Subject: Cotton candy robot for our dealers

We sell party and snack equipment through dealers in Korea, mostly to children's cafés, rental firms and families. We would like a tabletop cotton candy robot: it melts and spins the sugar, and a small arm winds the floss onto a stick. We expect to sell 1,000 a year. It is a middle-priced product, so cost matters, but buyers are also paying for the show.

The operator stands behind the machine, puts in sugar and a stick by hand, and starts it. Guests, many of them small children, watch from the front and both sides. They must see everything but be kept away from hot and moving parts. The finished candy should be raised clear above whatever guards them, and the guard should fold for transport. One movement of the operator's hand must cut the power to arm, head and heat.

The machine has to stand on a 600 mm deep counter, take no more than 400 mm of its length while working, and weigh less than 6 kg, as one person carries it. Sticks are 200 mm long and either 3 mm or 1/8 inch thick. Stick and floss together weigh up to 40 g. We want two colours of sugar, 150 g of each, and a dozen spare sticks to hand on the machine. The bowl, the spinning head and the sugar containers must come out for washing without tools.

The supply is 220 V, 60 Hz, through an earthed Korean plug. Melting and spinning may take 480 W. The machine works indoors at 10 to 35 °C, in sticky air. No single fault in the heating may soften the case or start a fire, and the machine has to pass IEC 60335-1.

The designer's answer:

## What the counter and the guests ask for

The payload is small: 40 g is 0.39 N. It sits far out, though, because the floss gathers along a 200 mm stick. The arm must lower that stick into the mouth of a bowl, then raise it above a guard. Heat, a fast head and children meet within half a metre, so the guard, the stop and the heat cut-outs shape the design as much as the arm does.

## Where the arm, the heat and the guard go

| Choice | Taken | Alternative | Why it loses |
|---|---|---|---|
| Arm's place | on the deck behind the bowl | beside the body | 330 mm of body and an 80 mm tower make 410 mm, over the 400 allowed before any guard |
| Axes | shoulder, wrist, twirl | shoulder and twirl | one pitch joint ties the stick's height to its slope, so it cannot wind higher at the same slope |
| Heater | fixed, under a spinning dish | in the spinning head | 460 W at 220 V is 2.1 A through slip rings at 3,200 rpm, in a part that must be washed |
| Guard | three hinged clear panels | closed hood | the candy could not be raised out of it |

The body is half round in front, around the bowl, and square behind. Its deck is 155 mm above the table. Behind the bowl stand the tower, two sugar wells and two 21 mm holes for spare sticks.

## Spinning head

The head is 111 mm across and runs at 3,200 rpm, so its edge moves at π × 0.111 × 53.3 = 18.6 m/s. Sugar melts in the aluminium dish and leaves through a 0.3 mm slit under the lid, set by washers at the rivets. The steel stem is bored 5.02 mm for 24 mm of its length and drops over the 5 mm motor shaft. A cross pin enters one of two crossed slots with V lead-ins, so the head lifts straight off.

## Keeping 460 W away from ABS

Two 230 W quartz tubes in series lie in an aluminium cup. The cup stands on 8 mm ceramic spacers over a shield, and the shield is 5 mm above the tub's floor, and 1 mm above its spill kerb, on three insulating pillars. A fan on the motor shaft blows between cup and shield and out through 24 holes in the collar.

Three devices sit in series with the tubes: a 180 °C thermostat, a 230 °C one-shot fuse and an 80 °C cut-out on the shield. The fuse is meant for a stuck thermostat, the cut-out for a stalled fan. I estimate 180 °C at the cup and 55 °C at the collar in use; both are still to be measured.

## Torque along the arm

The wrist axis is 84 mm from the shoulder, and the twirl axis runs 53.5 mm below the wrist axis. The worst levers, with estimated masses, give:

- **Shoulder:** 9.81 × (0.04 × 0.287 + 0.15 × 0.117 + 0.09 × 0.042) = 0.32 N m. The servo gives 0.58 N m steadily and 1.75 N m at stall.
- **Wrist:** 9.81 × (0.04 × 0.203 + 0.15 × 0.033) = 0.13 N m, from a second servo of the same type.
- **Twirl:** floss hanging 20 mm off centre needs 0.39 × 0.02 = 0.008 N m. The servo gives 0.13 N m steadily. The silicone nose is estimated to grip with 0.012 N m, so the stick slips first.

At stall the shoulder pushes with 1.75 / 0.35 = 5 N at the tip of an outstretched stick, but with 1.75 / 0.084 = 21 N at the wrist, so hands must stay out while it moves. With the link low, only the controller keeps the wrist from folding into the tower. Each pitch joint has a bronze-bushed pivot opposite its servo, so the servo's own bearing does not carry the side load alone.

The tower's foot is clamped through the 2 mm deck to a 5 mm backing plate. If the upright arm is blocked at the wrist, the deck takes 21 × (0.084 + 0.111) = 4.1 N m. Over the 70 mm between end screws that is 59 N, shared by two M3 screws.

## Pieces and how they are made

| Pieces | Material | Process |
|---|---|---|
| Upper and lower shell | ABS V0 | injection moulded |
| Strips, surround, button, ring | ABS | injection moulded; strips and ring chromed, surround painted |
| Bowl, sugar cups; rim; well lids | PP; copolyester; SAN | injection moulded |
| Motor cradle | PBT-GF30 V0 | injection moulded |
| Heater cup, dish, head lid | aluminium 3003 | drawn or pressed |
| Collar, head cone | aluminium 3003 | spun |
| Heat shield | aluminium 3003 | laser-cut |
| Tube bracket, grille, bowl tabs | stainless 304 | laser-cut; bracket and tabs bent |
| Tower panels, shelf, saddle, link, wrist, backing plate | aluminium 5052 | laser-cut, most of them bent |
| Tower foot; bottom plate | steel DC01; galvanised DX51D | laser-cut; foot bent |
| Stem, stick socket, pivot screws | stainless 303 | turned; slots of stem and pivot screws milled |
| Holder disc; grip nose | acetal; silicone | turned; moulded |
| Screen | acrylic, 3 mm | laser-cut |
| Control board; warning label | FR4; PET film | assembled by machine; laser-cut |

A thermoformed or folded case could not carry the posts, pockets and ribs under the tub, so the shells are moulded. They have 2 mm walls and 1° of draft. The lower shell's side holes are drilled in a jig, which saves slides in the mould. Apart from the silicone nose, arm and tower need no moulds or dies of their own, which suits 1,000 a year.

Motor, servos, fan, heater tubes, switches, relays, hinges and connectors are bought. So are the 12 V 5 A adapter and the infrared remote, which are supplied loose.

## Wiring and the stop

Mains passes a 3.15 A fuse, a switch in the rear wall, the front button and two relays in series; 480 / 220 = 2.2 A. The control board takes 12 V from the adapter and gives the servos 6 V. A rocker in the tower's back, on the operator's side, breaks the 12 V feed: the servos go dead and both relays drop motor and heater.

Servo leads loop loosely at each joint and pass a grommet in the shelf. The three servo plugs are alike; supply, relay and receiver have plugs of other sizes or pole counts.

## Building and washing it

Each shell is wired while it lies open, then the two are screwed together. The last mains and earth wires are joined through the bottom opening, which a vented steel plate closes. The arm is built on its shelf and lowered into the tower. The back panel comes off with board, socket and switch.

For washing, the rim and head lift off. With the arm raised, the bowl turns 12° out of three tabs.

## Check against the brief

- **Width 400 mm:** met, 345 mm over the screen's rivets with the wings square.
- **Depth 600 mm:** met, 480 mm to the end of the cord gland and about 520 mm with the cord's bend. A stick swung as far back as the joints allow ends at about 590 mm, so floss on it would overhang; the arm must not be sent there with candy on.
- **Under 6 kg:** to be weighed. The budget is 4.1 kg and a rough sum of the pieces is 4.7 kg. The screen alone is 1.2 kg.
- **40 g on a 200 mm stick:** met on torque; grip to be tested with both stick sizes. Floss hanging more than about 30 mm off centre would slip.
- **Candy above the guard:** met. With the stick upright, the grip is about 430 mm above the table and the screen 328 mm.
- **Sugar and sticks:** met. Each cup holds about 200 ml below its lid, or 170 g at 0.85 g/ml, and the stick holes take a dozen.
- **Washing without tools:** met for bowl, head, cups and lids. The collar and heater grille are wiped in place.
- **480 W at 220 V:** met at nominal ratings, 460 + 20 W, through an earthed Korean plug. Nothing is left for the tubes' tolerance, which has to be agreed with their maker. The adapter can deliver another 60 W and needs a second outlet.
- **One stop movement:** met for cutting the power. The head coasts, and the unbraked arm sinks slowly against its gears. One relay alone would leave head and heater on if its contact welded, so two lie in series and the rocker drops both. Nothing reports a first weld; should the other relay weld too, head and heater stay on until the rear switch, the front button or the plug is used. The board still needs a check of both contacts that blocks the next start, and the head's run-down must be timed.
- **Guests kept away:** partly missed. The screen covers the front, and the sides only as far back as the bowl, so tower and shoulder are open to the sides. It only stands on the table, has no interlock and can be reached over. It must be drawn forward to reach the front button, so that one is left pressed in and the operator switches the mains at the rear. The operator has to stay with the machine. Before release the screen must keep children from reaching head and arm round its sides or over its top, and be held to the body with an interlock that cuts the power. How far back and how high its panels must go, and how they then fold, has still to be worked out. Weight, folding and the candy's height above the screen then need checking again. These changes are not in the model yet: it still has the free-standing screen without an interlock.
- **Guests see everything:** not shown. Screen and rim are clear, but the head's top lies 155 − 141 = 14 mm below the deck in an opaque bowl. The view from a small child's eye height has to be worked out.
- **Folding guard:** met, the wings fold inward one over the other, though the second does not lie quite flat on the first.
- **10 to 35 °C in sticky air:** to be tested. The servos have no seals, and the link's cover is open below. If sugar reaches their gears, sealed servos must replace them.
- **Single heating faults:** not shown. The tub's temperature with a stuck thermostat, and with a stalled fan, has to be worked out against the softening point of its ABS, then tested.
- **IEC 60335-1:** not met as drawn, as head and arm can be reached round the screen. The guard must change as above, before the tests.
- **Middle price at 1,000 a year:** not costed. Fourteen moulds are a heavy investment for this volume, and the largest commercial risk. They have to be quoted and the price worked out before any is ordered.

design.py (build123d, millimetres) builds the pieces and their assembly, and ends with product, the parts list, where each made piece names the folder of its shop programs. Its other words: bodies: what moves as one, the first standing still; joins: how the copies of a body hold; joints: a tree, each at 0 in the pose drawn; after: joints that move first; holds_by: the pair that keeps a setting, or hand, or load; stops: copies that meet at the end of a range; cables: drawn only; order: each copy with the way it comes from, and how far; show: about six seconds of the product at work; yearly: how many are made in a year; spec: the ratings, loads, sizes and flows of such a product; drives: what moves each axis; tools: tool points with their payload. Part 1 of 4:

FILE: design.py
"""Tabletop cotton candy robot: a household floss maker, a three-servo arm on its rear deck, and a folding screen."""

import functools
import math

from build123d import *


# Body: half round about the spinner's axis in front, square behind
BODY_R, BODY_REAR, BODY_CORNER = 165, 280, 44
BELLY, SEAM, DECK = 7, 72, 155
WALL, DRAFT, PIN_DRAFT = 2, 1, 0.5
TOP_EDGE, LOW_EDGE = 16, 17
INSIDE_R, OUTSIDE_R = WALL / 2, 1.5 * WALL  # where two moulded walls meet
MOUTH_R = WALL  # mouths of tub and wells: it leaves a flat seat for the flanges of bowl and cups
SHUT_OFF = 5  # lean of the faces on which the halves of a mould shut
LIP_H, LIP_PLAY = 3, 0.25  # tongue and rebate at the seam
TUB_R, TUB_FLOOR, TUB_ROUND = 144, 82.5, 4  # recess for the bowl
TUB_UNDER = TUB_FLOOR - WALL
TUB_OPENING, STUD_WAY, LEAD_WAY, STAT_WAY = 39, 12, 8, 20  # air way under the heater; holes for earth studs, leads and disc switches
KERB_R, KERB_T, KERB_H = 85, 1.4, 4  # keeps what is spilt in the tub from those holes
RIB_T, RIB_H, RIB_RING_R, RIB_END = 1.4, 15, 68, 3  # ribs under the tub carry motor and heater to its wall, where their ends slope back
RIB_ANGLES = [a for a in range(0, 360, 30) if a != 90]  # the rear is left free for earth stud and relays
FRONT_RIB, FRONT_RIB_RISE = 270, 6  # this one rises outward, over the mains switch
POCKET_PLAY, POCKET_TAPER, POCKET_FLOOR = 0.2, 5, 2.5  # hexagonal pockets for the heater's insulators
WELL_R, WELL_DEEP, WELLS = 43, 45, [(99, 202), (-99, 202)]
CONE_HOLE_R, CONE_HOLE_EDGE, CONE_HOLE_DEEP, CONE_HOLES = 10.5, 2.5, 40, [(134, 121), (-134, 121)]
FOOT_R, PAD_D, PAD_H = 18, 20, 2
FEET = [(99, -100), (-99, -100), (140, 222), (-140, 222)]
SHELL_SCREWS = [(50, -120), (-50, -120), (125, 40), (-125, 40), *WELLS]
SHELL_JOINT, WELL_POST_R = 66, 5  # height at which the bosses of the two shells meet; under a well the boss hangs from a hollow post
BOSS_D, PILOT_D, SCREW_CLEAR = 7.5, 2.8, 3.9  # for 3.5 mm tapping screws
SMALL_BOSS_D, SMALL_PILOT_D = 6.4, 2.3  # for 2.9 mm tapping screws
TINY_BOSS_D, TINY_PILOT_D, TINY_MOUTH = 5, 1.7, (2.5, 4)  # for 2.2 mm tapping screws
M3_CLEAR, M3_CLOSE, CLINCH_HOLE, CLINCH_PRESS = 3.4, 3.2, 4.2, 0.05
GLAND_AT, FUSE_HOLDER_AT, REAR_HOLE = (-40, 40), (-5, 40), 12.2  # x, z in the rear wall
REAR_SWITCH_AT, REAR_SWITCH_HOLE = (35, 40), 20.2

# Bottom plate
PLATE_W, PLATE_T, PLATE_OPENING, PLATE_PITCH, PLATE_BOSS_H = 176, 0.5, 148, 80, 13
PLATE_SCREWS = [(x * PLATE_PITCH, y * PLATE_PITCH) for x in (-1, 0, 1) for y in (-1, 0, 1) if x or y]
VENTS, VENT_R, VENT_L, VENT_W, EDGE_VENT_AT = 20, 42, 32, 4, (35, 68)

# Earth studs: a screw made fast by one nut, with a ring tag and a spring washer under a second
PLATE_EARTH, COLLAR_EARTH, FOOT_EARTH = (-54, 54), (0, 76), (0, 30)
TAG_T, TAG_R, SPRING_T, PILLAR_H, M3_NUT_H, M4_NUT_H, JAM_NUT_H = 0.75, 2.15, 0.8, 8, 2.4, 3.2, 2

# Terminal strip and earth bar over the bottom opening, relays, and clips for the wires in the lower shell
BLOCK_AT, BLOCK_SEAT, BLOCK_POLES, BLOCK_PITCH, BLOCK_W, BLOCK_H, BLOCK_WIRE_Z, BLOCK_FOOT_H, BLOCK_SCREW_Y = (46, 60), 65, 3, 8, 16.5, 13, 3.4, 6.4, 4.2
BAR_AT, BAR_WAYS, BAR_PITCH, BAR_W, BAR_H, BAR_BORE, BAR_WIRE_Z = (-42, 64), 5, 6, 5, 7, 3.2, 2.5
RELAYS_AT, RELAY_SEAT, RELAY_SIZE, RELAY_PITCH, RELAY_EAR = [(30, 112), (-30, 112)], 71.5, (29, 13, 30), 38, 2
RELAY_CONTACTS, RELAY_COIL, RELAY_TAB_L = [(5, 0), (12, 0)], [(-11, 3.5), (-11, -3.5)], 8
WIRE_CLIPS, WIRE_CLIP_Z, WIRE_CLIP_T, WIRE_CLIP_W, WIRE_CLIP_D, WIRE_CLIP_REACH = [(105, 135), (105, 60), (105, -45)], 18, 1, 10, 6, 9

# Trim strips: height, and how far from the nose each begins, in degrees
STRIPS = {"upper": (54, 34), "middle": (43.5, 27), "lower": (33, 21)}
STRIP_H, STRIP_T, STRIP_END = 6, 2.2, 228
PEG_D, PEG_L, PEG_HOLE, PEGS = 3, 3.5, 3.5, (15, 115, 215)

# Button, ring and surround
BUTTON_Z, BUTTON_R, BUTTON_FACE, BUTTON_DEEP, BUTTON_TRAVEL = 62, 19.6, -173.5, 4.8, 3
BUTTON_STEM_D, BUTTON_STEM_L, BUTTON_NOTCH, BUTTON_LUG = 6.5, 15, 11, (3, 5, 1.2)
RING_BORE_R, RING_R, RING_H, RING_SPIGOT_R = 20.2, 25, 3, 21.5
SURROUND_FACE, SURROUND_BACK, SURROUND_R, SURROUND_FOOT_W, SURROUND_LOW = -171, -140, 27, 58, 3
TRIM_WALL = 2
SURROUND_RELIEF = (150, 7.3, 10)  # r, z, slope: from this ring inward the edges of its sides fall away from the belly, so that its mould parts on a slope
SURROUND_SCREWS, SURROUND_PAD = [(20.8, 31), (-20.8, 31)], -159.8  # x, z, where a driver passes beside the switch's posts; y of the pads inside the shell
SWITCH_Y, SWITCH_SIZE, SWITCH_SCREW_X, SWITCH_EAR, SWITCH_POST_D, SWITCH_BOSS_H = -135, (14, 26, 13), 13, 2, 9, 10
SWITCH_RIB_T, SWITCH_RIB_TOP = 1.1, 35  # a rib from each post to the nose takes the finger's push
PLUNGER, PLUNGER_TIP, PLUNGER_IN = 3.3, -164, 5.5  # square, its end, its depth in the button

# Bowl, rim, cups, lids
BOWL_R, BOWL_T, BOWL_FLOOR, BOWL_HOLE_R, BOWL_FLANGE_R, BOWL_ROUND = 143, 2, 88, 71, 146.8, 20
LEDGE_R, LEDGE_H, GRIP_AT, GRIP_SIZE = 89, 7, 108, (24, 1.5, 14)  # raised middle that makes the floor a trough; fins to turn and lift it by
LOCK_R, LOCK_NOTCH_R, LOCK_NOTCH, LOCK_TURN, LOCK_ANGLES = 77.5, 84, 26, 12, (35, 155, 275)  # bayonet
TAB_W, TAB_T, TAB_LEG, TAB_SCREW, TAB_PLAY, TAB_HOLE = 8, 0.8, 11.5, 7, 0.5, 3.3  # the tub sinks 0.2 under motor and heater, 0.45 with creep
TAB_LEAD_IN = (4, 25)  # length and slope of the turned-up end that draws the bowl's ledge under
PIP_AT, PIP_D, PIP_TOP_D, PIP_H = 6.5, 4.4, 1.6, 1.1  # clicks into the tab's hole when the bowl is locked
RIM_R, RIM_T, RIM_FOOT_R, RIM_OPEN_R, RIM_H, RIM_BULGE = 149.5, 1.9, 141, 121, 33, 3
RIM_SKIRT_ROUND = 0.5  # inside the skirt, clear of the bowl's edge
LID_R, LID_T, LID_RISE, LID_SPIGOT, KNOB_R, KNOB_TOP, KNOB_DIMPLE = 46, 2, 6, 4, 8.5, 22, (4, 0.4)
SUGAR_CUP_R, SUGAR_CUP_T, SUGAR_CUP_DEEP, SUGAR_CUP_ROUND = WELL_R - 0.3, 1, WELL_DEEP - 2, 8
LID_SPIGOT_R = SUGAR_CUP_R - SUGAR_CUP_T - 0.5

# Heater. At about 240 W mean the cup stays at its thermostat's 180 C, the dish near 200 C, and collar and shield near 55 C.
# With the fan at rest these two reach 95 C; the insulators then keep the tub under 65 C
SHIELD_T, SHIELD_LIFT, SPACER_D, SPACER_H, HEATER_PITCH = 1, 5, 7, 8, (58, 57)
SHIELD_Z = TUB_FLOOR + SHIELD_LIFT
INSULATOR_AF, INSULATOR_H, INSULATOR_THREAD = 8, 20, 6  # 8 mm of plastic lie between its two inserts
INSULATOR_Z = SHIELD_Z - INSULATOR_H
CUP_T, CUP_R, CUP_RIM_R, CUP_GAP, CUP_HOLE, CUP_UPSTAND, CUP_UPSTAND_R = 0.8, 56, 61, 0.8, 16, 4, (10, 17)
CUP_FLOOR, FLANGE_TOP = SHIELD_Z + SHIELD_T + SPACER_H, SHIELD_Z + SHIELD_T + CUP_T
COLLAR_TOP, COLLAR_OPEN_R, COLLAR_TOP_R, COLLAR_R, COLLAR_SLOPE_H, COLLAR_FLANGE_R = 133, 57, 63, 68, 8, 87
COLLAR_VENTS, COLLAR_VENT_D, COLLAR_VENT_DROP = 24, 8, 15  # the fan's air leaves here
FAN_D, FAN_H, FAN_HUB_D, FAN_BLADES, FAN_CHORD, FAN_PITCH, FAN_PLAY, FAN_PRESS = 60, 8, 22, 5, 16, 25, 2, 0.03
FAN_T, FAN_BOSS_D = 1, 10
BRACKET_T, BRACKET_L, BRACKET_W, BRACKET_H, BRACKET_TOP_W, BRACKET_REACH, BRACKET_WINDOW = 0.8, 77, 66, 21, 49, 51, (60, 46)
GRILLE_T, GRILLE_R, GRILLE_RIM, GRILLE_SLOTS, GRILLE_SLOT_W, GRILLE_BAR, GRILLE_OPEN_L = 0.8, 55, 3, 11, 7.5, 2, 66
GRILLE_RIVETS, GRILLE_RIVET_HOLE = [(45, 0), (-45, 0)], 3.1
TUBE_D, TUBE_L, TUBE_Y, TUBE_SLOT = 10, 70, 15, 8.4  # with its end caps a tube is 1.4 shorter than the room between the bracket's legs
END_BUSH_D, END_BUSH_T, END_BUSH_LAP, END_NECK_D, END_NECK_L = 14, 2, 4, 8, 3.5
TUBE_UP = BRACKET_H - END_BUSH_D / 2 - 0.3
LEAD_HOLES, LEAD_HOLE_D = [(-47, 12), (-47, -12)], 6
STAT_PITCH, STAT_D, STAT_EAR, STAT_TAB_X, STAT_TAB = 24, 15, 0.9, 6, (0.8, 6.3, 9)  # half-inch disc switches
CERAMIC_CASE, PHENOLIC_CASE = (13, 9.7), (11, 10.1)  # their height, and the radius of their bracket's ring
STAT_R, STAT_SPREAD = 45, 21  # thermostat and thermal fuse lie flat on the cup, left and right of the rear, and feel the same heat
CUTOUT_R, CUTOUT_TURN = 55, 45  # the cut-out lies flat on the shield, so far left of the rear
RECEPTACLE_L, RECEPTACLE_LAP, RECEPTACLE_GRIP = 19, 8, 0.04  # for 6.3 x 0.8 tabs

# Spinner motor and its cradle
MOTOR_Z, MOTOR_W, MOTOR_H, MOTOR_TOP, MOTOR_STACK, MOTOR_ROTOR, MOTOR_COIL = 64, 61, 64, 22, 12, 30, 11
MOTOR_STUDS, MOTOR_SHAFT, MOTOR_SHAFT_L, MOTOR_BEARING, MOTOR_FRONT = 48, 5, 54, 16, 14
CRADLE_H, CRADLE_W, CRADLE_FRONT, CRADLE_BACK, CRADLE_POST_R, CRADLE_WINDOW = MOTOR_STACK + 4 + WALL, 74, -58, 28, 6.5, (39, 72)
CRADLE_EARS, CRADLE_EAR_W, CRADLE_RIB = [(48, 0), (-48, 0)], 18, (6.5, 1.4, 9)
BRACE_PITCH, BRACE_T, BRACE_DROP, BRACE_KNEE, BRACE_PLAY = 16, 1.5, (0.5, 4), 42, 0.5  # ribs either side of the motor's feet keep it from rocking; they clear its stack and earth tag
CRADLE_POSTS = [(s * (CRADLE_W / 2 - CRADLE_POST_R), CRADLE_FRONT + CRADLE_POST_R) for s in (1, -1)]
CROSS_PIN_Z, CROSS_PIN_D, CROSS_PIN_L = 102, 2, 12

# Spinner head: 111 across, 45 high with its stem, 18 from the dish's bottom to the lip
HEAD_R, HEAD_T, HEAD_Z, HEAD_H, HEAD_DEEP = 55.5, 0.8, 96, 45, 18
HEAD_TOP = HEAD_Z + HEAD_H
DISH_Z = HEAD_TOP - HEAD_DEEP
HEAD_LIP, HEAD_RETURN, HEAD_OPEN_R, HEAD_RING_R, HEAD_SLIT = 3, 1.6, 26, 33, 0.3
HEAD_LID_Z = HEAD_TOP - HEAD_LIP - HEAD_T
DISH_MOUND_H, DISH_MOUND_R, DISH_FLOOR_R, DISH_FLANGE_R = 8, 9, (20, 41), 47
HEAD_RIVET_R, HEAD_HOLE, HEAD_RIVET_HOLE = 51.5, 4.2, 2.1
CONE_H, CONE_TOP_R, CONE_FOOT_R, CONE_FLANGE_R, CONE_RIVET_R = 14, 29, 31.5, 39.5, 36  # grains stay behind the slit under its flange until they melt
STEM_D, STEM_BORE, STEM_BORE_L, STEM_PILOT, STEM_PILOT_L, STEM_SLOT_W, STEM_VEE = 10, 5.02, 24, 4.9, 26, 2.2, 60
STEM_SPIGOT_D, STEM_SPIGOT_L, STEM_RELIEF, STEM_THREAD_L = HEAD_HOLE - 0.05, 2.2, 1.3, 7.5  # the spigot centres the dish
WASHER_T, WAVE_T, M3_WASHER_T = 1, 0.5, 0.5
STEM_L = DISH_Z + DISH_MOUND_H - WASHER_T - HEAD_Z
STEM_SLOT_L = CROSS_PIN_Z + CROSS_PIN_D / 2 - HEAD_Z

# Tower, measured from the foot of its front face
TOWER_Y, TOWER_W, TOWER_D, TOWER_H, TOWER_FRONT_H, TOWER_T = 163, 80, 100, 142, 96, 1.2
TOWER_CUT, TOWER_HEEL = (30, 17), 4
TOWER_SCREW_X, TOWER_SCREW_Z, SIDE_SCREW_Y, BACK_SCREW_X = 26, (10, 85), 90, 20
SIDE_FLANGE, BACK_FLANGE, UPSTAND, UPSTAND_W = 20, 17, 16, 65
FOOT_W, FOOT_L, FOOT_Y, FOOT_PITCH, FOOT_SCREW_X = 102, 84, 51, 35, 45.5
FOOT_SCREWS = [(s * FOOT_SCREW_X, FOOT_Y + k * FOOT_PITCH) for s in (1, -1) for k in (-1, 0, 1)]
FOOT_WINDOW, FOOT_WINDOW_Y, BACKING_T, BACKING_WINDOW = (60, 40), 65, 5, (80, 70)
SHELF_Z, SHELF_W, SHELF_DROP, GROMMET_AT, GROMMET_HOLE = 93, 69, 15, (10, 80), 12
BUFFERS, BUFFER_H = [(29, 12), (-29, 12), (29, 58), (-29, 58)], 5  # for the link when level, and for its heels when parked past upright
EYE_Z, EYE_D, EYE_SCREW_Z, EYE_SPACER = 60, 6.5, 41, 6
BOARD_W, BOARD_H, BOARD_T, BOARD_Z, BOARD_PITCH, BOARD_STANDOFF = 68, 43, 1.6, 54, (60, 35), 8
BOARD_PLUGS = {"shoulder": (-2, 16, 0), "wrist": (9, 16, 0), "twirl": (20, 16, 0), "receiver": (-28, 6, 90), "power": (-28, -6, 90), "relay": (29, 4.5, 90)}  # x, y, turn
SHROUD_WALL, SHROUD_FLOOR, PLUG_PROUD = 0.8, 1.5, 3
XH_SIZE, VH_SIZE, XH2_SIZE = (9.9, 5.8, 7), (9, 8.5, 9.5), (7.4, 5.8, 7)  # JST XH 3-pole; VH and XH 2-pole
PH_SIZE, PH_PROUD = (7.9, 4.5, 6), 2  # JST PH 3-pole, at both ends of the receiver's lead: it mates with no servo's plug or socket
XH_PINS, OTHER_PINS = (3, 2.5, 0.95), {"power": (2, 3.96, 1.7), "relay": (2, 2.5, 1), "receiver": (3, 2, 0.75)}  # poles, pitch, hole
JACK_AT, ROCKER_AT, ROCKER_HOLE = (-18, 24), (14, 24), (19.2, 12.9)

# Standard hobby servo: 25-tooth spline, ear holes 49.5 x 10
SERVO_L, SERVO_W, SERVO_EARS, SERVO_EAR_T, SERVO_PITCH = 40.4, 20, 54.5, 2.5, (49.5, 10)
SERVO_UP, SERVO_DOWN, SERVO_AX, SERVO_PLAY = 10, 26.7, 10.1, 1
SERVO_MID = SERVO_L / 2 - SERVO_AX  # from the output to the middle of the case
HORN_TOP, HORN_T, HORN_D, HORN_SCREW_R = 16.6, 3, 20, 7
SERVO_HOLES = [(-SERVO_MID + a * SERVO_PITCH[0] / 2, b * SERVO_PITCH[1] / 2) for a in (-1, 1) for b in (-1, 1)]

# Arm; link and wrist are measured from their axes, forward is -y
SHOULDER_Y, SHOULDER_Z, LINK_L, WRIST_POSE = 206, 266, 84, 25  # the shoulder's axis lies between the tower's sides
SHOULDER_RANGE, WRIST_RANGE = (-1.5, 108.5), (-85, 35)  # from level, and from the link's line
ARM_T = 1.5
COVER_W, COVER_T, COVER_TOP, COVER_FRONT, COVER_REAR, COVER_SLOT, COVER_SCREW = 59, 1, 26, -101, -7, 5, (-51, 2)
FRAME_W, FRAME_END_R, FRAME_WEB_FRONT, FRAME_HEEL, BUSH_OD, DRIVER_WAY = 52, 12, -72, 7, 8, 6.5
EAR_X = -FRAME_W / 2 + ARM_T + HORN_TOP  # underside of the ears of both pitch servos
SERVO_PLATE_X = EAR_X - SERVO_EAR_T - ARM_T  # outer face of the plates that carry them
IDLER_X, IDLER_R = 23.3, 10  # outer face and round end of the cheeks opposite
PIVOT_D, PIVOT_L, PIVOT_THREAD_L, PIVOT_HEAD_D, PIVOT_HEAD_H, PIVOT_SLOT = 3.96, 6.8, 4, 7, 2.2, (1, 1)
PIVOT_CROWN, PIVOT_RELIEF = 1.4, 1
SADDLE_DROP = SHOULDER_Z - DECK - SHELF_Z
SADDLE_SCREWS = [(6, -26), (6, 10)]
PLATE_ENDS = (-39.5, 19.5)  # of the plates round a servo
WRIST_BAND, WRIST_BOLTS, GUSSET_TIP = (-22.8, -15), (-20, -7), 10  # where plate and bracket lap; width of the left cheek's lower end
WRIST_FACE, WRIST_WEB_X, WRIST_MARKS = -32.4, 2.5, [(14, 6), (14, -10)]
TWIRL_DROP = 53.5
DISC_D, DISC_T, DISC_HOLE_R, DISC_HOLE_D, DISC_POSE = 33, 5, 12, 2.5, 62
SOCKET_D, SOCKET_L, SOCKET_BORE, SOCKET_BORE_L, SOCKET_FLANGE_D, SOCKET_FLANGE_T, SOCKET_PRESS = 5, 37, 3.3, 22, 14, 2, 0.05  # for sticks of 3 mm or 1/8 in
SOCKET_MOUTH, SOCKET_MOUTH_ANGLE = 4.3, 60
NOSE_D, NOSE_LAP, NOSE_LAND, NOSE_FLARE, NOSE_BORE = 6.8, 3, 3, 1.2, 2.3  # the land holds a 3 mm stick with about 8 N and 0.012 N m

# Screen
SCREEN_T, SCREEN_H, SCREEN_SIDE_L, SCREEN_ROUND, SCREEN_REAR_ROUND = 3, 328, 320, 6, 32
HINGE_AT, HINGE_Z, HINGE_GAP = (166.4, -172.9), (52, 276), 2.4
HINGE_L, HINGE_LEAF, HINGE_T, HINGE_K, HINGE_PIN, HINGE_HOLE_AT, PANEL_HOLE = 40, 12.5, 1, 4.2, 2.2, (7.5, 13), 3.5
HINGE_RIVET_HEAD, HINGE_RIVET_ROLL = (5.5, 0.9), (4.5, 0.8)  # across, high; the rolled ends pass between the shut leaves
KNUCKLES, WING_RANGE = 5, (0, 138)  # while the screen stands round the machine; taken away, its wings also fold inward
LABEL_SIZE, LABEL_AT, LABEL_T = (128, 150), (83, 89), 0.2

X, Y, Z = Vector(1, 0, 0), Vector(0, 1, 0), Vector(0, 0, 1)
UP = (Align.CENTER, Align.CENTER, Align.MIN)
DOWN = (Align.CENTER, Align.CENTER, Align.MAX)
FLIP = Rot(0, 180, 0)
LEAN = math.tan(math.radians(DRAFT))


def polar(r, angle):
    return r * math.cos(math.radians(angle)), r * math.sin(math.radians(angle))


def turned(point, angle):
    return tuple(Vector(*point).rotate(Axis.Z, angle))[:2]


def wall_r(z):
    """Half width of the body at height z."""
    return BODY_R - abs(z - SEAM) * LEAN


def folded(points, t, r=None):
    """Section of sheet t thick along its middle line, bent to the inner radius r."""
    points, r = [Vector(p) for p in points], r or t
    lefts = [Z.cross(b - a).normalized() for a, b in zip(points, points[1:])]
    mitres = [(a + b) / (1 + a.dot(b)) * t / 2 for a, b in zip(lefts[:1] + lefts, lefts + lefts[-1:])]
    with BuildSketch() as section:
        Polygon(*[p + m for p, m in zip(points, mitres)], *[p - m for p, m in zip(points, mitres)][::-1], align=None)
        for p, m, a, b in zip(points[1:], mitres[1:], lefts, lefts[1:]):
            inward = m if a.cross(b).Z > 0 else -m
            fillet(section.vertices().sort_by_distance(p + inward)[0], r)
            fillet(section.vertices().sort_by_distance(p - inward)[0], r + t)
    return section.sketch


def lathed(points, rounds=None):
    """A solid of revolution about z through (r, z) points; rounds gives a radius for some of them, by index."""
    with BuildPart() as solid:
        with BuildSketch(Plane.XZ) as half:
            Polygon(*points, align=None)
            for k, radius in (rounds or {}).items():
                fillet(half.vertices().sort_by_distance(points[k])[0], radius)
        revolve(axis=Axis.Z)
    return solid.part


def taper(d, z0, z1, draft=DRAFT):
    """A round boss or core pin, d across at z0, that grows toward z1."""
    return lathed([(0, z0), (d / 2, z0), (d / 2 + abs(z1 - z0) * math.tan(math.radians(draft)), z1), (0, z1)])


def drafted(outline, height, place):
    """An outline extruded with draft, and set at a place."""
    with BuildPart() as solid:
        extrude(outline, amount=height, taper=DRAFT)
    return place * solid.part


# ---------------------------------------------------------------- body

def plan(inset, z=SEAM):
    """Outline of the body at the seam, less inset."""
    with BuildSketch(Plane.XY.offset(z)) as outline:
        Circle(BODY_R - inset)
        Rectangle(2 * (BODY_R - inset), BODY_REAR - inset, align=(Align.CENTER, Align.MIN))
        fillet(outline.vertices().group_by(Axis.Y)[-1], BODY_CORNER - inset)
    return outline.sketch


def hollow(r, floor, corner, grow):
    """A cup sunk into the deck."""
    top, low = DECK + 1, floor - grow
    return lathed([(0, low), (r + grow - (DECK - low) * LEAN, low), (r + grow + LEAN, top), (0, top)], {1: corner + grow})


def mouths(solid, z, places):
    """Edges of the round openings at these places in the level faces at height z."""
    wires = [wire for face in solid.faces().filter_by(Plane.XY).filter_by_position(Axis.Z, z - 0.01, z + 0.01) for wire in face.inner_wires()]
    return [edge for wire in wires for edge in wire.edges() if any(math.dist(tuple(edge.arc_center)[:2], place) < 0.01 for place in places)]


@functools.cache
def upper_form(inset):
    """The upper shell as a solid, inset from its skin."""
    with BuildPart() as form:
        extrude(plan(inset), amount=DECK - SEAM - inset, taper=DRAFT)
        fillet(form.faces().sort_by(Axis.Z)[-1].edges(), TOP_EDGE - inset)
        add(hollow(TUB_R, TUB_FLOOR, TUB_ROUND, inset), mode=Mode.SUBTRACT)
        with Locations(*WELLS):
            add(hollow(WELL_R, DECK - WELL_DEEP, SUGAR_CUP_ROUND, inset), mode=Mode.SUBTRACT)
            add(hollow(WELL_POST_R, TUB_FLOOR, 1, inset), mode=Mode.SUBTRACT)
        with Locations(*CONE_HOLES):
            add(hollow(CONE_HOLE_R, DECK - CONE_HOLE_DEEP, 3, inset), mode=Mode.SUBTRACT)
        fillet(mouths(form.part, DECK - inset, CONE_HOLES), CONE_HOLE_EDGE - inset)
        fillet(mouths(form.part, DECK - inset, [(0, 0), *WELLS]), INSIDE_R if inset else MOUTH_R)
        fillet(mouths(form.part, DECK - WELL_DEEP - inset, WELLS), OUTSIDE_R - inset)
    return form.part


@functools.cache
def lower_form(inset):
    """The lower shell as a solid, inset from its skin."""
    with BuildPart() as form:
        add(drafted(plan(inset, 0), SEAM - BELLY - inset, Pos(0, 0, SEAM) * FLIP))
        fillet(form.faces().sort_by(Axis.Z)[0].edges(), LOW_EDGE - inset)
        with Locations(*FEET):
            add(lathed([(0, PAD_H + inset), (FOOT_R - inset, PAD_H + inset), (FOOT_R - inset + 1, BELLY + LOW_EDGE), (0, BELLY + LOW_EDGE)], {1: 4 - inset}))
        fillet(form.edges(Select.NEW), INSIDE_R + inset)  # roots of the feet
    return form.part


def pair(centre, pitch):
    """Two places side by side along x."""
    return [(centre[0] + s * pitch / 2, centre[1]) for s in (1, -1)]


HEATER_SCREWS = [p for s in (1, -1) for p in pair((0, s * HEATER_PITCH[1] / 2), HEATER_PITCH[0])]
LOCK_SCREWS = [turned((LOCK_R, -TAB_SCREW), a) for a in LOCK_ANGLES]
STAT_AT, FUSE_AT, CUTOUT_AT = turned((0, STAT_R), STAT_SPREAD), turned((0, STAT_R), -STAT_SPREAD), turned((0, CUTOUT_R), CUTOUT_TURN)
SWITCH_SCREWS, SWITCH_SEAT = pair((0, SWITCH_Y), 2 * SWITCH_SCREW_X), BUTTON_Z - SWITCH_SIZE[2] / 2
TUB_DRILLED = [(COLLAR_EARTH, STUD_WAY), (LEAD_HOLES[1], LEAD_WAY)]  # holes that are drilled after moulding
BLOCK_SCREWS, BAR_SCREWS, RELAY_SCREWS = pair(BLOCK_AT, BLOCK_PITCH), pair(BAR_AT, (BAR_WAYS + 1) * BAR_PITCH), [p for centre in RELAYS_AT for p in pair(centre, RELAY_PITCH)]


def pocket(grow, floor):
    """An insulator's pocket, so much wider all round: its foot centres and clocks the insulator, its mouth stands clear of the hot end."""
    flats = (INSULATOR_AF + POCKET_PLAY) / 2 + grow - floor * math.tan(math.radians(POCKET_TAPER))
    with BuildPart() as room:
        with BuildSketch(Plane.XY.offset(INSULATOR_Z - floor)):
            RegularPolygon(flats, 6, major_radius=False)
        extrude(amount=TUB_FLOOR - INSULATOR_Z + floor, taper=-POCKET_TAPER)
    return room.part


def tub_rib(inner, rise):
    """A rib along x, from the radius inner into the foot of the tub's wall; its lower edge may rise toward that wall."""
    low, high, wall = TUB_UNDER - RIB_H, TUB_FLOOR + TUB_ROUND, TUB_R + WALL / 2 - (DECK - TUB_FLOOR) * LEAN
    lean = math.tan(math.radians(PIN_DRAFT))
    with BuildPart() as rib:
        with BuildSketch(Plane.YZ):
            Polygon(*[(s * (RIB_T / 2 + (z - TUB_UNDER) * lean), z) for s, z in ((-1, low), (1, low), (1, high), (-1, high))], align=None)
        extrude(amount=BODY_R)
        with BuildSketch(Plane.XZ):
            Polygon((inner, low), (wall - RIB_END, low + rise), (wall, high), (wall - TUB_ROUND / 2, TUB_UNDER + WALL), (wall - TUB_ROUND, TUB_UNDER + 1), (inner, TUB_UNDER + 1), align=None)
        extrude(amount=WALL, both=True, mode=Mode.INTERSECT)
    return rib.part


def tub_ribs():
    """A ring, and ribs from it outward; four run on inward to the motor's bosses."""
    low, root, tip = TUB_UNDER - RIB_H, RIB_T / 2, RIB_T / 2 - RIB_H * math.tan(math.radians(PIN_DRAFT))
    inward = {round(math.degrees(math.atan2(y, x)), -1) % 360: math.hypot(x, y) for x, y in CRADLE_EARS + CRADLE_POSTS}
    ring = lathed([(RIB_RING_R - tip, low), (RIB_RING_R + tip, low), (RIB_RING_R + root, TUB_UNDER), (RIB_RING_R - root, TUB_UNDER)])
    return [ring, *[Rot(0, 0, a) * tub_rib(inward.get(a, RIB_RING_R), FRONT_RIB_RISE if a == FRONT_RIB else 0) for a in RIB_ANGLES]]


@functools.cache
def upper_moulding():
    hanging = [(SHELL_SCREWS, SHELL_JOINT, BOSS_D, PILOT_D), (CRADLE_EARS + CRADLE_POSTS, MOTOR_Z, BOSS_D, PILOT_D),
               (RELAY_SCREWS, RELAY_SEAT, SMALL_BOSS_D, SMALL_PILOT_D), (BLOCK_SCREWS + BAR_SCREWS, BLOCK_SEAT, TINY_BOSS_D, TINY_PILOT_D)]
    with BuildPart() as shell:
        add(upper_form(0))
        add(upper_form(WALL), mode=Mode.SUBTRACT)
        extrude(plan(WALL / 2), amount=LIP_H, taper=DRAFT, mode=Mode.SUBTRACT)  # rebate
        add(tub_ribs())
        for places, seat, d, pilot in hanging:  # bosses under the floors
            with Locations(*places):
                add(taper(d, seat, TUB_UNDER + 1))
                add(taper(pilot, seat, TUB_UNDER, -PIN_DRAFT), mode=Mode.SUBTRACT)
        with Locations(*BLOCK_SCREWS, *BAR_SCREWS):  # a wider mouth steps the thinnest core pins
            add(taper(TINY_MOUTH[0], BLOCK_SEAT, BLOCK_SEAT + TINY_MOUTH[1], -PIN_DRAFT), mode=Mode.SUBTRACT)
        lean = KERB_H * LEAN
        add(lathed([(KERB_R, TUB_FLOOR), (KERB_R + KERB_T, TUB_FLOOR), (KERB_R + KERB_T - lean, TUB_FLOOR + KERB_H), (KERB_R + lean, TUB_FLOOR + KERB_H)]))
        with Locations(*LOCK_SCREWS):  # the heater's insulators stand in these, each on a rib
            add(pocket(WALL, POCKET_FLOOR))
            add(pocket(0, 0), mode=Mode.SUBTRACT)
            add(taper(M3_CLEAR, INSULATOR_Z, INSULATOR_Z - POCKET_FLOOR), mode=Mode.SUBTRACT)
        for places, d in (([(0, 0)], 2 * TUB_OPENING), ([STAT_AT, FUSE_AT, CUTOUT_AT], STAT_WAY), (LEAD_HOLES[:1], LEAD_WAY)):
            with Locations(*[(x, y, TUB_UNDER) for x, y in places]):
                Cylinder(d / 2, WALL, align=UP, mode=Mode.SUBTRACT)
        for places, d in ((FOOT_SCREWS, M3_CLEAR), ([FOOT_EARTH], STUD_WAY), ([(0, FOOT_WINDOW_Y)], LEAD_WAY)):  # the last passes the relay's lead
            with Locations(*[(x, TOWER_Y + y, DECK) for x, y in places]):
                Cylinder(d / 2, WALL, align=DOWN, mode=Mode.SUBTRACT)
    return shell.part


def make_upper_shell():
    with BuildPart() as shell:
        add(upper_moulding())
        for place, d in TUB_DRILLED:
            with Locations((*place, TUB_UNDER)):
                Cylinder(d / 2, WALL, align=UP, mode=Mode.SUBTRACT)
    return shell.part


def on_rear_wall(x, z):
    """Place on the skin, and way in."""
    return Vector(x, BODY_REAR - BODY_R + wall_r(z), z), Vector(0, -1, LEAN)


def lower_shell_holes():
    """Side holes of the lower shell, drilled after moulding: place on the skin, way in, diameter."""
    pegs = [((s * wall_r(z), y, z), (-s, 0, 0), PEG_HOLE) for z, _ in STRIPS.values() for y in PEGS for s in (1, -1)]
    nose = [((x, -math.sqrt(wall_r(z) ** 2 - x * x), z), (0, 1, 0), M3_CLOSE) for x, z in SURROUND_SCREWS]
    return [*pegs, *nose, *[(*on_rear_wall(*p), REAR_HOLE) for p in (GLAND_AT, FUSE_HOLDER_AT)], (*on_rear_wall(*REAR_SWITCH_AT), REAR_SWITCH_HOLE)]


def stem_notch():
    """Way for the button's stem through the lower shell's nose"""
    with BuildPart() as notch:
        with BuildSketch(Plane.XZ.offset(BODY_R - 10)) as outline:
            with Locations((0, BUTTON_Z - BUTTON_NOTCH / 2)):
                Trapezoid(BUTTON_NOTCH + 3, 20, 90 - SHUT_OFF, rotation=180, align=(Align.CENTER, Align.MAX))
            fillet(outline.vertices().group_by(Axis.Y)[0], 3)
        extrude(amount=20)
    return notch.part


@functools.cache
def lower_moulding():
    floor = BELLY + WALL
    with BuildPart() as shell:
        add(lower_form(0))
        add(lower_form(WALL), mode=Mode.SUBTRACT)
        with BuildPart():  # tongue
            extrude(plan(WALL / 2 + LIP_PLAY), amount=LIP_H - 0.3, taper=DRAFT)
            extrude(plan(WALL), amount=LIP_H, mode=Mode.SUBTRACT)
        with Locations(*SHELL_SCREWS):  # hollow posts, screwed from below
            add(taper(12.5, SHELL_JOINT, floor - 0.5))
            add(taper(8, SHELL_JOINT - WALL, BELLY), mode=Mode.SUBTRACT)
            add(taper(SCREW_CLEAR, SHELL_JOINT, SHELL_JOINT - WALL), mode=Mode.SUBTRACT)
        with Locations(*SWITCH_SCREWS):  # hollow posts under the switch, which stays with its button when the shells part
            foot = SWITCH_SEAT - SWITCH_BOSS_H
            add(taper(SWITCH_POST_D, foot + WALL, floor - 0.5))
            add(taper(SMALL_BOSS_D, SWITCH_SEAT, foot))
            add(taper(SWITCH_POST_D - 2 * WALL, foot, BELLY), mode=Mode.SUBTRACT)
            add(taper(SMALL_PILOT_D, SWITCH_SEAT, foot, -PIN_DRAFT), mode=Mode.SUBTRACT)
        with Locations(*WIRE_CLIPS):
            add(taper(SMALL_BOSS_D, WIRE_CLIP_Z, floor - 0.5))
            add(taper(SMALL_PILOT_D, WIRE_CLIP_Z, floor, -PIN_DRAFT), mode=Mode.SUBTRACT)
        with Locations(*PLATE_SCREWS):
            add(taper(BOSS_D, BELLY + PLATE_BOSS_H, floor - 0.5))
            add(taper(PILOT_D, BELLY, BELLY + PLATE_BOSS_H, -PIN_DRAFT), mode=Mode.SUBTRACT)
        fillet(mouths(shell.part, floor, SHELL_SCREWS + SWITCH_SCREWS + WIRE_CLIPS + PLATE_SCREWS), INSIDE_R)
        fillet(mouths(shell.part, BELLY, SHELL_SCREWS + SWITCH_SCREWS), OUTSIDE_R)
        with BuildSketch(Plane.XY.offset(BELLY)):
            RectangleRounded(PLATE_OPENING, PLATE_OPENING, 8)
        extrude(amount=WALL, mode=Mode.SUBTRACT)
        with BuildPart():  # flat seats for the surround's screws
            for x, z in SURROUND_SCREWS:
                with BuildSketch(Plane.XY.offset(BELLY)):
                    with Locations((x, SURROUND_PAD + (z - BELLY) * LEAN / 2)):
                        Rectangle(8, 6, align=(Align.CENTER, Align.MAX))
                extrude(amount=z + 5 - BELLY, taper=DRAFT / 2)
            add(lower_form(WALL / 2), mode=Mode.INTERSECT)
        with BuildPart():  # ribs from the switch's posts to the nose
            root, start = floor - 0.5, SWITCH_Y - SWITCH_POST_D / 2 + 0.5
            with BuildSketch(Plane.XZ.offset(-start)):
                with Locations(*[(x, root) for x, _ in SWITCH_SCREWS]):
                    Trapezoid(SWITCH_RIB_T + 2 * (SWITCH_RIB_TOP - root) * math.tan(math.radians(PIN_DRAFT)), SWITCH_RIB_TOP - root, 90 - PIN_DRAFT, align=(Align.CENTER, Align.MIN))
            extrude(amount=BODY_R + start)
            add(lower_form(WALL / 2), mode=Mode.INTERSECT)
        add(stem_notch(), mode=Mode.SUBTRACT)
    return shell.part


def make_lower_shell():
    with BuildPart() as shell:
        add(lower_moulding())
        add([Solid.make_cylinder(d / 2, 9, Plane(Vector(start) - Vector(way) * 2, z_dir=way)) for start, way, d in lower_shell_holes()], mode=Mode.SUBTRACT)
    return shell.part


def make_bottom_plate():
    with BuildPart() as plate:
        with BuildSketch():
            RectangleRounded(PLATE_W, PLATE_W, 10)
            with PolarLocations(VENT_R, VENTS):
                SlotOverall(VENT_L, VENT_W, mode=Mode.SUBTRACT)
            with PolarLocations(0, 4):
                with Locations(*[(s * EDGE_VENT_AT[0], EDGE_VENT_AT[1]) for s in (1, -1)]):
                    SlotOverall(VENT_L, VENT_W, mode=Mode.SUBTRACT)
            with Locations(*PLATE_SCREWS):
                Circle(SCREW_CLEAR / 2, mode=Mode.SUBTRACT)
            with Locations(PLATE_EARTH):
                Circle(M3_CLEAR / 2, mode=Mode.SUBTRACT)
        extrude(amount=PLATE_T)
    return plate.part


def strip_r(name):
    return wall_r(STRIPS[name][0] + STRIP_H / 2)


def make_strip(name):
    """A trim strip for the right side; turned over, it fits the left."""
    r = strip_r(name)
    with BuildPart() as strip:
        with BuildSketch(Plane.XZ) as section:
            with Locations((r, 0)):
                Rectangle(STRIP_T, STRIP_H, align=(Align.MIN, Align.CENTER))
            fillet(section.vertices().group_by(Axis.X)[-1], 1.2)
        extrude(section.sketch, amount=STRIP_END, dir=(0, 1, 0))
        revolve(section.sketch, axis=Axis((0, 0, 0), (0, 0, -1)), revolution_arc=90 - STRIPS[name][1])
        nose = strip.faces().filter_by(GeomType.PLANE).sort_by(Axis.Y)[0]
        fillet(nose.edges().sort_by_distance((0, 0, 0))[1:] - nose.edges().filter_by(Axis.Z).filter_by(lambda e: e.length > STRIP_H - 0.1), 1.1)
        with BuildSketch(Plane.YZ.offset(r)):
            with Locations(*[(y, 0) for y in PEGS]):
                Circle(PEG_D / 2)
        extrude(amount=-PEG_L)
        chamfer(strip.edges().filter_by(GeomType.CIRCLE).filter_by(lambda e: abs(e.center().X - r + PEG_L) < 0.01), 0.4)
    return strip.part


def make_upper_strip():
    return make_strip("upper")


def make_middle_strip():
    return make_strip("middle")


def make_lower_strip():
    return make_strip("lower")


def surround_form(inset):
    """The surround as a solid that runs back into the body, inset from its skin."""
    half, r, low = SURROUND_FOOT_W / 2 - inset, SURROUND_R - inset, SURROUND_LOW + inset
    rise = math.degrees(math.atan2(half - r, BUTTON_Z - low))
    with BuildSketch() as outline:
        with BuildLine():
            right, left = (Vector(0, BUTTON_Z) + polar(r, a) for a in (rise, 180 - rise))
            Polyline(left, (-half, low), (half, low), right)
            ThreePointArc(right, (0, BUTTON_Z + r), left)
        make_face()
    with BuildPart() as form:
        add(drafted(outline.sketch, SURROUND_BACK - SURROUND_FACE - inset, Plane.XZ.offset(-SURROUND_BACK).location))
        fillet(form.edges().filter_by(Axis.X).sort_by(Axis.Y)[0], 6 - inset)
    return form.part


@functools.cache
def body_block():
    """The room that the surround leaves for the body: the body without its hollows, and a shallow cone under its belly."""
    (r, z, slope), inner = SURROUND_RELIEF, -SURROUND_BACK - 1
    low = z - (r - inner) * math.tan(math.radians(slope))
    with BuildPart() as block:
        add(lower_form(0))
        extrude(plan(0), amount=DECK - SEAM)
        add(lathed([(0, low), (inner, low), (r, z), (r, SEAM), (0, SEAM)]))
    return block.part


def make_surround():
    with BuildPart() as surround:
        add(surround_form(0))
        add(surround_form(TRIM_WALL), mode=Mode.SUBTRACT)
        with Locations(*[Plane((x, SURROUND_FACE, z), z_dir=(0, 1, 0)) for x, z in SURROUND_SCREWS]):
            add(taper(SMALL_BOSS_D - 0.4, 12, 1))
            fillet(surround.edges(Select.NEW), INSIDE_R / 2)  # roots of the bosses
            add(taper(SMALL_PILOT_D, 12, 1.2, -PIN_DRAFT), mode=Mode.SUBTRACT)
        add(body_block(), mode=Mode.SUBTRACT)
        with BuildSketch(Plane.XZ.offset(-SURROUND_FACE)):
            with Locations((0, BUTTON_Z)):
                Circle(RING_SPIGOT_R + 0.15)
        extrude(amount=-TRIM_WALL, mode=Mode.SUBTRACT)
    return surround.part


def make_button_ring():
    return lathed([(RING_BORE_R, -TRIM_WALL), (RING_SPIGOT_R, -TRIM_WALL), (RING_SPIGOT_R, 0), (RING_R, 0), (RING_R - 0.1, RING_H), (RING_BORE_R + 0.1, RING_H)], {4: 2.6, 5: 2})


def make_button():
    """The face lies on z = 0, the stem points down."""
    with BuildPart() as button:
        add(lathed([(0, 0), (BUTTON_R - 0.1, 0), (BUTTON_R, -BUTTON_DEEP), (BUTTON_R - 1.5, -BUTTON_DEEP), (BUTTON_R - 1.6, -TRIM_WALL), (0, -TRIM_WALL)], {1: 1.2}))
        add(taper(BUTTON_STEM_D, -BUTTON_STEM_L, -1))
        with Locations(*[(s * BUTTON_R, 0, -BUTTON_DEEP) for s in (1, -1)]):  # lugs behind the ring keep it in
            Box(*BUTTON_LUG, align=DOWN)
        with BuildSketch(Plane.XY.offset(-BUTTON_STEM_L)):  # takes the switch's square plunger
            Rectangle(PLUNGER, PLUNGER)
        extrude(amount=BUTTON_STEM_L - TRIM_WALL, taper=0.5, mode=Mode.SUBTRACT)
    return button.part


def make_bowl():
    """Its flange lies on z = 0."""
    deep = DECK - BOWL_FLOOR
    foot, ledge, step = BOWL_R - deep * 2 * LEAN, LEDGE_H - deep, LEDGE_R + LEDGE_H * 2 * LEAN
    with BuildSketch() as fin:
        RectangleRounded(*GRIP_SIZE[:2], 0.5)
    with BuildPart() as bowl:
        add(lathed([(BOWL_HOLE_R, ledge), (LEDGE_R, ledge), (step, -deep), (foot, -deep), (BOWL_R, 0), (BOWL_FLANGE_R, 0), (BOWL_FLANGE_R, BOWL_T), (BOWL_R - BOWL_T, BOWL_T), (foot - BOWL_T, BOWL_T - deep),
                    (step + BOWL_T, BOWL_T - deep), (LEDGE_R + BOWL_T, ledge + BOWL_T), (BOWL_HOLE_R, ledge + BOWL_T)],
                   {1: 1, 2: 1 + BOWL_T, 3: BOWL_ROUND, 7: 2, 8: BOWL_ROUND - BOWL_T, 9: 1, 10: 1 + BOWL_T}))
        with BuildSketch(Plane.XY.offset(ledge)):  # notches that pass the tabs
            with PolarLocations(0, len(LOCK_ANGLES)):
                Polygon((0, 0), polar(2 * LOCK_R, -LOCK_NOTCH / 2), polar(2 * LOCK_R, LOCK_NOTCH / 2), align=None)
            Circle(LOCK_NOTCH_R, mode=Mode.INTERSECT)
        extrude(amount=BOWL_T, mode=Mode.SUBTRACT)
        with PolarLocations(0, len(LOCK_ANGLES), LOCK_TURN):
            with Locations((LOCK_R, PIP_AT, ledge + BOWL_T)):
                Cone(PIP_D / 2, PIP_TOP_D / 2, PIP_H, align=UP)
        with PolarLocations(GRIP_AT, 2, 90):
            add(drafted(fin.sketch, GRIP_SIZE[2], Pos(0, 0, BOWL_T - deep)))
    return bowl.part


def rim_line(out):
    """Three points of the rim's curved wall, so far out from its inner face."""
    foot, top = (RIM_FOOT_R + out * 1.1, out), (RIM_OPEN_R + out * 1.4, RIM_H)
    return foot, ((foot[0] + top[0]) / 2 + RIM_BULGE, (foot[1] + top[1]) / 2), top


def make_rim():
    """Its flange lies on z = 0 and its skirt goes round the bowl's."""
    inner, outer, skirt = rim_line(0), rim_line(RIM_T), BOWL_T - 0.4
    with BuildPart() as rim:
        with BuildSketch(Plane.XZ) as section:
            with BuildLine():
                Polyline(inner[0], (RIM_R - RIM_T, 0), (RIM_R - RIM_T + 0.1, -skirt), (RIM_R, -skirt), (RIM_R - 0.1, RIM_T), outer[0])
                ThreePointArc(*outer)
                Line(outer[2], inner[2])
                ThreePointArc(*inner)
            make_face()
            fillet(section.vertices().sort_by_distance((RIM_R, RIM_T))[0], 1.5)
            fillet(section.vertices().group_by(Axis.Y)[-1], 0.7)
            for corner, radius in ((outer[0], INSIDE_R), (inner[0], INSIDE_R + RIM_T), ((RIM_R - RIM_T, 0), RIM_SKIRT_ROUND)):
                fillet(section.vertices().sort_by_distance(corner)[0], radius)
        revolve(axis=Axis.Z)
    return rim.part


def make_sugar_cup():
    """Its flange lies on z = 0."""
    r, t, deep, flange = SUGAR_CUP_R, SUGAR_CUP_T, SUGAR_CUP_DEEP, LID_R - 0.5
    foot = r - deep * 2 * LEAN
    return lathed([(0, -deep), (foot, -deep), (r, 0), (flange, 0), (flange, t), (r - t, t), (foot - t, t - deep), (0, t - deep)], {1: SUGAR_CUP_ROUND, 5: t, 6: SUGAR_CUP_ROUND - t})


def make_well_lid():
    spigot, knob, (dimple, deep) = LID_SPIGOT_R, KNOB_R - LID_T, KNOB_DIMPLE
    return lathed([(0, KNOB_TOP - deep), (dimple / 2, KNOB_TOP), (KNOB_R - 0.3, KNOB_TOP), (KNOB_R, LID_RISE + LID_T), (spigot - 2, LID_T + 1), (LID_R - 0.1, LID_T), (LID_R, 0), (spigot, 0), (spigot - 0.1, -LID_SPIGOT),
                   (spigot - 1.1, -LID_SPIGOT), (spigot - 1.3, 1), (knob, LID_RISE), (knob - 0.3, KNOB_TOP - LID_T), (0, KNOB_TOP - LID_T)], {2: 1.5, 3: 1, 5: 1.2, 11: 2})

def make_bowl_tab():
    """Its foot lies on z = 0 at -y; the bowl turns in under the leg at +y."""
    rise = BOWL_FLOOR + LEDGE_H + BOWL_T + TAB_PLAY - FLANGE_TOP
    knee = Vector(TAB_LEG - 1, rise + TAB_T / 2)
    with BuildPart() as tab:
        extrude(Plane.YZ * folded([(-TAB_LEG, TAB_T / 2), (0, TAB_T / 2), (0, knee.Y), knee, knee + polar(*TAB_LEAD_IN)], TAB_T), amount=TAB_W / 2, both=True)
        ends = tab.edges().filter_by(lambda e: abs(e.length - TAB_T) < 0.001)
        fillet(ends, 1.5)
        with Locations((0, -TAB_SCREW)):
            Cylinder(M3_CLOSE / 2, 3 * TAB_T, mode=Mode.SUBTRACT)
        with Locations((0, PIP_AT, rise)):
            Cylinder(TAB_HOLE / 2, 3 * TAB_T, mode=Mode.SUBTRACT)
    return tab.part


# ---------------------------------------------------------------- heater, motor, head

CUP_H = COLLAR_TOP - CUP_T - CUP_GAP - CUP_FLOOR
COLLAR_H = COLLAR_TOP - SHIELD_Z - SHIELD_T
CUP_LINE = [(CUP_HOLE / 2, CUP_UPSTAND + CUP_T / 2), (CUP_UPSTAND_R[0], CUP_UPSTAND + CUP_T / 2), (CUP_UPSTAND_R[1], CUP_T / 2), (CUP_R + CUP_T / 2, CUP_T / 2),
            (CUP_R + CUP_T / 2, CUP_H - CUP_T / 2), (CUP_RIM_R, CUP_H - CUP_T / 2)]
COLLAR_LINE = [(COLLAR_OPEN_R, CUP_T / 2), (COLLAR_TOP_R, CUP_T / 2), (COLLAR_R, COLLAR_SLOPE_H), (COLLAR_R, COLLAR_H - CUP_T / 2), (COLLAR_FLANGE_R, COLLAR_H - CUP_T / 2)]
SPIN_ROUND = 2
STAT_SCREWS = [turned(p, s * STAT_SPREAD) for s in (1, -1) for p in pair((0, STAT_R), STAT_PITCH)]
CUTOUT_SCREWS = [turned(p, CUTOUT_TURN) for p in pair((0, CUTOUT_R), STAT_PITCH)]
CUP_HOLES = [*[(p, M3_CLEAR) for p in HEATER_SCREWS + STAT_SCREWS], *[(p, LEAD_HOLE_D) for p in LEAD_HOLES]]
COLLAR_HOLES = [((-x, y), M3_CLEAR) for x, y in (*LOCK_SCREWS, COLLAR_EARTH)]
COLLAR_VENT_WAYS = [X.rotate(Axis.Z, k * 360 / COLLAR_VENTS) for k in range(COLLAR_VENTS)]


def spun(line, t, holes=()):
    """A round shell of sheet along its middle line, with holes along the axis."""
    with BuildPart() as shell:
        revolve(Plane.XZ * folded(line, t, SPIN_ROUND), axis=Axis.Z)
        for at, d in holes:
            with Locations(at):
                Cylinder(d / 2, 200, mode=Mode.SUBTRACT)
    return shell.part


def make_heater_cup():
    """Its raised middle keeps spilt sugar from the shaft."""
    return spun(CUP_LINE, CUP_T, CUP_HOLES)


def make_heater_collar():
    """Its top ring lies on z = 0; it is fitted upside down."""
    with BuildPart() as collar:
        add(spun(COLLAR_LINE, CUP_T, COLLAR_HOLES))
        with Locations(*[Plane(way * COLLAR_R + Z * COLLAR_VENT_DROP, z_dir=way) for way in COLLAR_VENT_WAYS]):
            Cylinder(COLLAR_VENT_D / 2, 4, mode=Mode.SUBTRACT)
    return collar.part


def make_heat_shield():
    """Carries the cup on its spacers; the fan in its middle blows between them, and up between cup and collar."""
    with BuildPart() as shield:
        with BuildSketch():
            Circle(COLLAR_FLANGE_R)
            for places, d in (([(0, 0)], FAN_D + 2 * FAN_PLAY), ([STAT_AT, FUSE_AT], STAT_D + 2), (HEATER_SCREWS + CUTOUT_SCREWS, CLINCH_HOLE), ([*LOCK_SCREWS, COLLAR_EARTH], M3_CLEAR), (LEAD_HOLES, LEAD_HOLE_D)):
                with Locations(*places):
                    Circle(d / 2, mode=Mode.SUBTRACT)
        extrude(amount=SHIELD_T)
    return shield.part


def make_fan():
    """Its hub is wider than the cup's hole, and throws drips clear of the motor's bearing. Being of metal, it draws the heater's heat out of the shaft."""
    with BuildPart() as fan:
        with PolarLocations((FAN_D + FAN_HUB_D) / 4 - 1, FAN_BLADES):
            Box((FAN_D - FAN_HUB_D) / 2 + 6, FAN_CHORD, FAN_T, rotation=(-FAN_PITCH, 0, 0))
        Cylinder(FAN_D / 2, FAN_H, mode=Mode.INTERSECT)
        Cylinder(FAN_HUB_D / 2, FAN_H)
        with BuildSketch(Plane.XY.offset(-FAN_H / 2)):  # the hub is hollow below
            Circle(FAN_HUB_D / 2 - FAN_T)
            Circle(FAN_BOSS_D / 2, mode=Mode.SUBTRACT)
        extrude(amount=FAN_H - FAN_T, mode=Mode.SUBTRACT)
        Cylinder((MOTOR_SHAFT - FAN_PRESS) / 2, FAN_H, mode=Mode.SUBTRACT)
    return fan.part


def make_tube_bracket():
    """A frame on the cup's floor; the tubes drop into slots in its legs, and the grille on its tabs keeps them there."""
    t, seat = BRACKET_T, TUBE_UP + (TUBE_SLOT - END_NECK_D) / 2
    leg, low, top = (BRACKET_L - t) / 2, t / 2, BRACKET_H - t / 2
    with BuildPart() as bracket:
        extrude(Plane.XZ * folded([(-leg, BRACKET_H), (-leg, low), (leg, low), (leg, BRACKET_H)], t), amount=BRACKET_W / 2, both=True)
        with BuildSketch(Plane.YZ):
            Polygon((BRACKET_W / 2, 6), (BRACKET_W / 2, BRACKET_H), (BRACKET_TOP_W / 2, BRACKET_H), align=None)
            with Locations((TUBE_Y, seat)):
                Circle(TUBE_SLOT / 2)
            mirror(about=Plane.YZ)
            with Locations((0, seat)):
                Rectangle(2 * TUBE_Y + TUBE_SLOT, BRACKET_H, align=(Align.CENTER, Align.MIN))
        extrude(amount=BRACKET_L, both=True, mode=Mode.SUBTRACT)
        for s in (1, -1):
            extrude(Plane.XZ * folded([(s * leg, seat), (s * leg, top), (s * BRACKET_REACH, top)], t), amount=TUBE_Y - TUBE_SLOT / 2, both=True)
        with BuildSketch():
            RectangleRounded(*BRACKET_WINDOW, 3)
            for places, d in ((GRILLE_RIVETS, GRILLE_RIVET_HOLE), (HEATER_SCREWS, M3_CLEAR)):
                with Locations(*places):
                    Circle(d / 2)
        extrude(amount=BRACKET_H, mode=Mode.SUBTRACT)
    return bracket.part


def make_grille():
    """Bars over the glowing length of the tubes, shut only over their ends and leads."""
    with BuildSketch() as slots:
        with GridLocations(0, GRILLE_SLOT_W + GRILLE_BAR, 1, GRILLE_SLOTS):
            Rectangle(2 * GRILLE_R, GRILLE_SLOT_W)
        Circle(GRILLE_R - GRILLE_RIM, mode=Mode.INTERSECT)
        Circle(CUP_HOLE / 2 + GRILLE_BAR, mode=Mode.SUBTRACT)
        with GridLocations(GRILLE_OPEN_L + GRILLE_R, 0, 2, 1):
            Rectangle(GRILLE_R, BRACKET_TOP_W, mode=Mode.SUBTRACT)
    with BuildPart() as grille:
        with BuildSketch():
            Circle(GRILLE_R)
            add(slots.sketch, mode=Mode.SUBTRACT)
            Circle(CUP_HOLE / 2, mode=Mode.SUBTRACT)
            with Locations(*GRILLE_RIVETS):
                Circle(GRILLE_RIVET_HOLE / 2, mode=Mode.SUBTRACT)
        extrude(amount=GRILLE_T)
    return grille.part


def make_quartz_tube():
    with BuildPart() as tube:
        Cylinder(TUBE_D / 2, TUBE_L)
    return tube.part


def make_end_bush():
    """The tube's end lies on z = 0; its lead leaves through the neck."""
    r, neck, end = END_BUSH_D / 2, END_NECK_D / 2, END_BUSH_T + END_NECK_L
    return lathed([(1.5, 0), (TUBE_D / 2, 0), (TUBE_D / 2, -END_BUSH_LAP), (r, -END_BUSH_LAP), (r, END_BUSH_T), (neck, END_BUSH_T), (neck, end), (1.5, end)], {4: 0.5, 6: 0.5})


def make_disc_switch(height, ring_r):
    """Thermostat, thermal fuse or cut-out; its sensing face lies on z = 0."""
    with BuildPart() as stat:
        Cylinder(STAT_D / 2, height, align=UP)
        with BuildSketch():
            SlotOverall(STAT_PITCH + 8, 8)
            Circle(ring_r)
            with GridLocations(STAT_PITCH, 0, 2, 1):
                Circle(M3_CLEAR / 2, mode=Mode.SUBTRACT)
        extrude(amount=STAT_EAR)
        with Locations((STAT_TAB_X, 0, height), (-STAT_TAB_X, 0, height)):
            Box(*STAT_TAB, align=UP)
    return stat.part


def make_receptacle():
    """The tab's tip lies on z = 0."""
    t, w, _ = STAT_TAB
    with BuildPart() as receptacle:
        with Locations((0, 0, -RECEPTACLE_LAP)):
            Box(t + 1.6, w + 1.2, RECEPTACLE_LAP + 1, align=UP)
            Cylinder(1.2, RECEPTACLE_L, align=UP)
            Box(t - RECEPTACLE_GRIP, w, RECEPTACLE_LAP, align=UP, mode=Mode.SUBTRACT)
    return receptacle.part


def make_insulator():
    with BuildPart() as pillar:
        with BuildSketch():
            RegularPolygon(INSULATOR_AF / 2, 6, major_radius=False)
        extrude(amount=INSULATOR_H)
        with Locations(Pos(), Pos(0, 0, INSULATOR_H) * FLIP):
            Cylinder(1.5, INSULATOR_THREAD, align=UP, mode=Mode.SUBTRACT)  # M3
    return pillar.part


def make_motor_stator():
    """Laminations, bearing brackets and studs; the front bracket's feet lie on z = 0, the studs point to the rear."""
    a, b, rear = MOTOR_W / 2 - 1, MOTOR_ROTOR / 2 + 1, -MOTOR_STACK - 4
    with BuildPart() as stator:
        with BuildSketch(Plane.XZ):
            Polygon((-a, -2), (-b, -2), (-b, 5), (b, 5), (b, -2), (a, -2), (a, 0), (b + 2, 0), (b + 2, 7), (-b - 2, 7), (-b - 2, 0), (-a, 0), align=None)
        extrude(amount=6.5, both=True)
        with Locations((0, 0, 5)):
            Cylinder(MOTOR_BEARING / 2, MOTOR_FRONT - 5, align=UP)
        fillet(stator.faces().sort_by(Axis.Z)[-1].edges(), 2)
        mirror(about=Plane.XY.offset(rear / 2))
        with BuildSketch(Plane.XY.offset(-2)) as sheet:
            with Locations((0, MOTOR_TOP)):
                Rectangle(MOTOR_W, MOTOR_H, align=(Align.CENTER, Align.MAX))
            fillet(sheet.vertices().group_by(Axis.Y)[-1], 4)
            Circle(MOTOR_ROTOR / 2, mode=Mode.SUBTRACT)
            with Locations((0, MOTOR_TOP - MOTOR_H + 0.2 * MOTOR_W)):
                Rectangle(0.6 * MOTOR_W, MOTOR_COIL + 0.5, align=(Align.CENTER, Align.MIN), mode=Mode.SUBTRACT)
        extrude(amount=-MOTOR_STACK)
        with GridLocations(MOTOR_STUDS, 0, 2, 1):
            Cylinder(3.5, 2.8, align=UP)
            Cylinder(2, 9 - rear, align=DOWN)
        Cylinder(MOTOR_SHAFT / 2 + 0.04, 100, mode=Mode.SUBTRACT)
    return stator.part


COIL_AT = (0, MOTOR_TOP - MOTOR_H + 0.1 * MOTOR_W, -2 - MOTOR_STACK / 2)
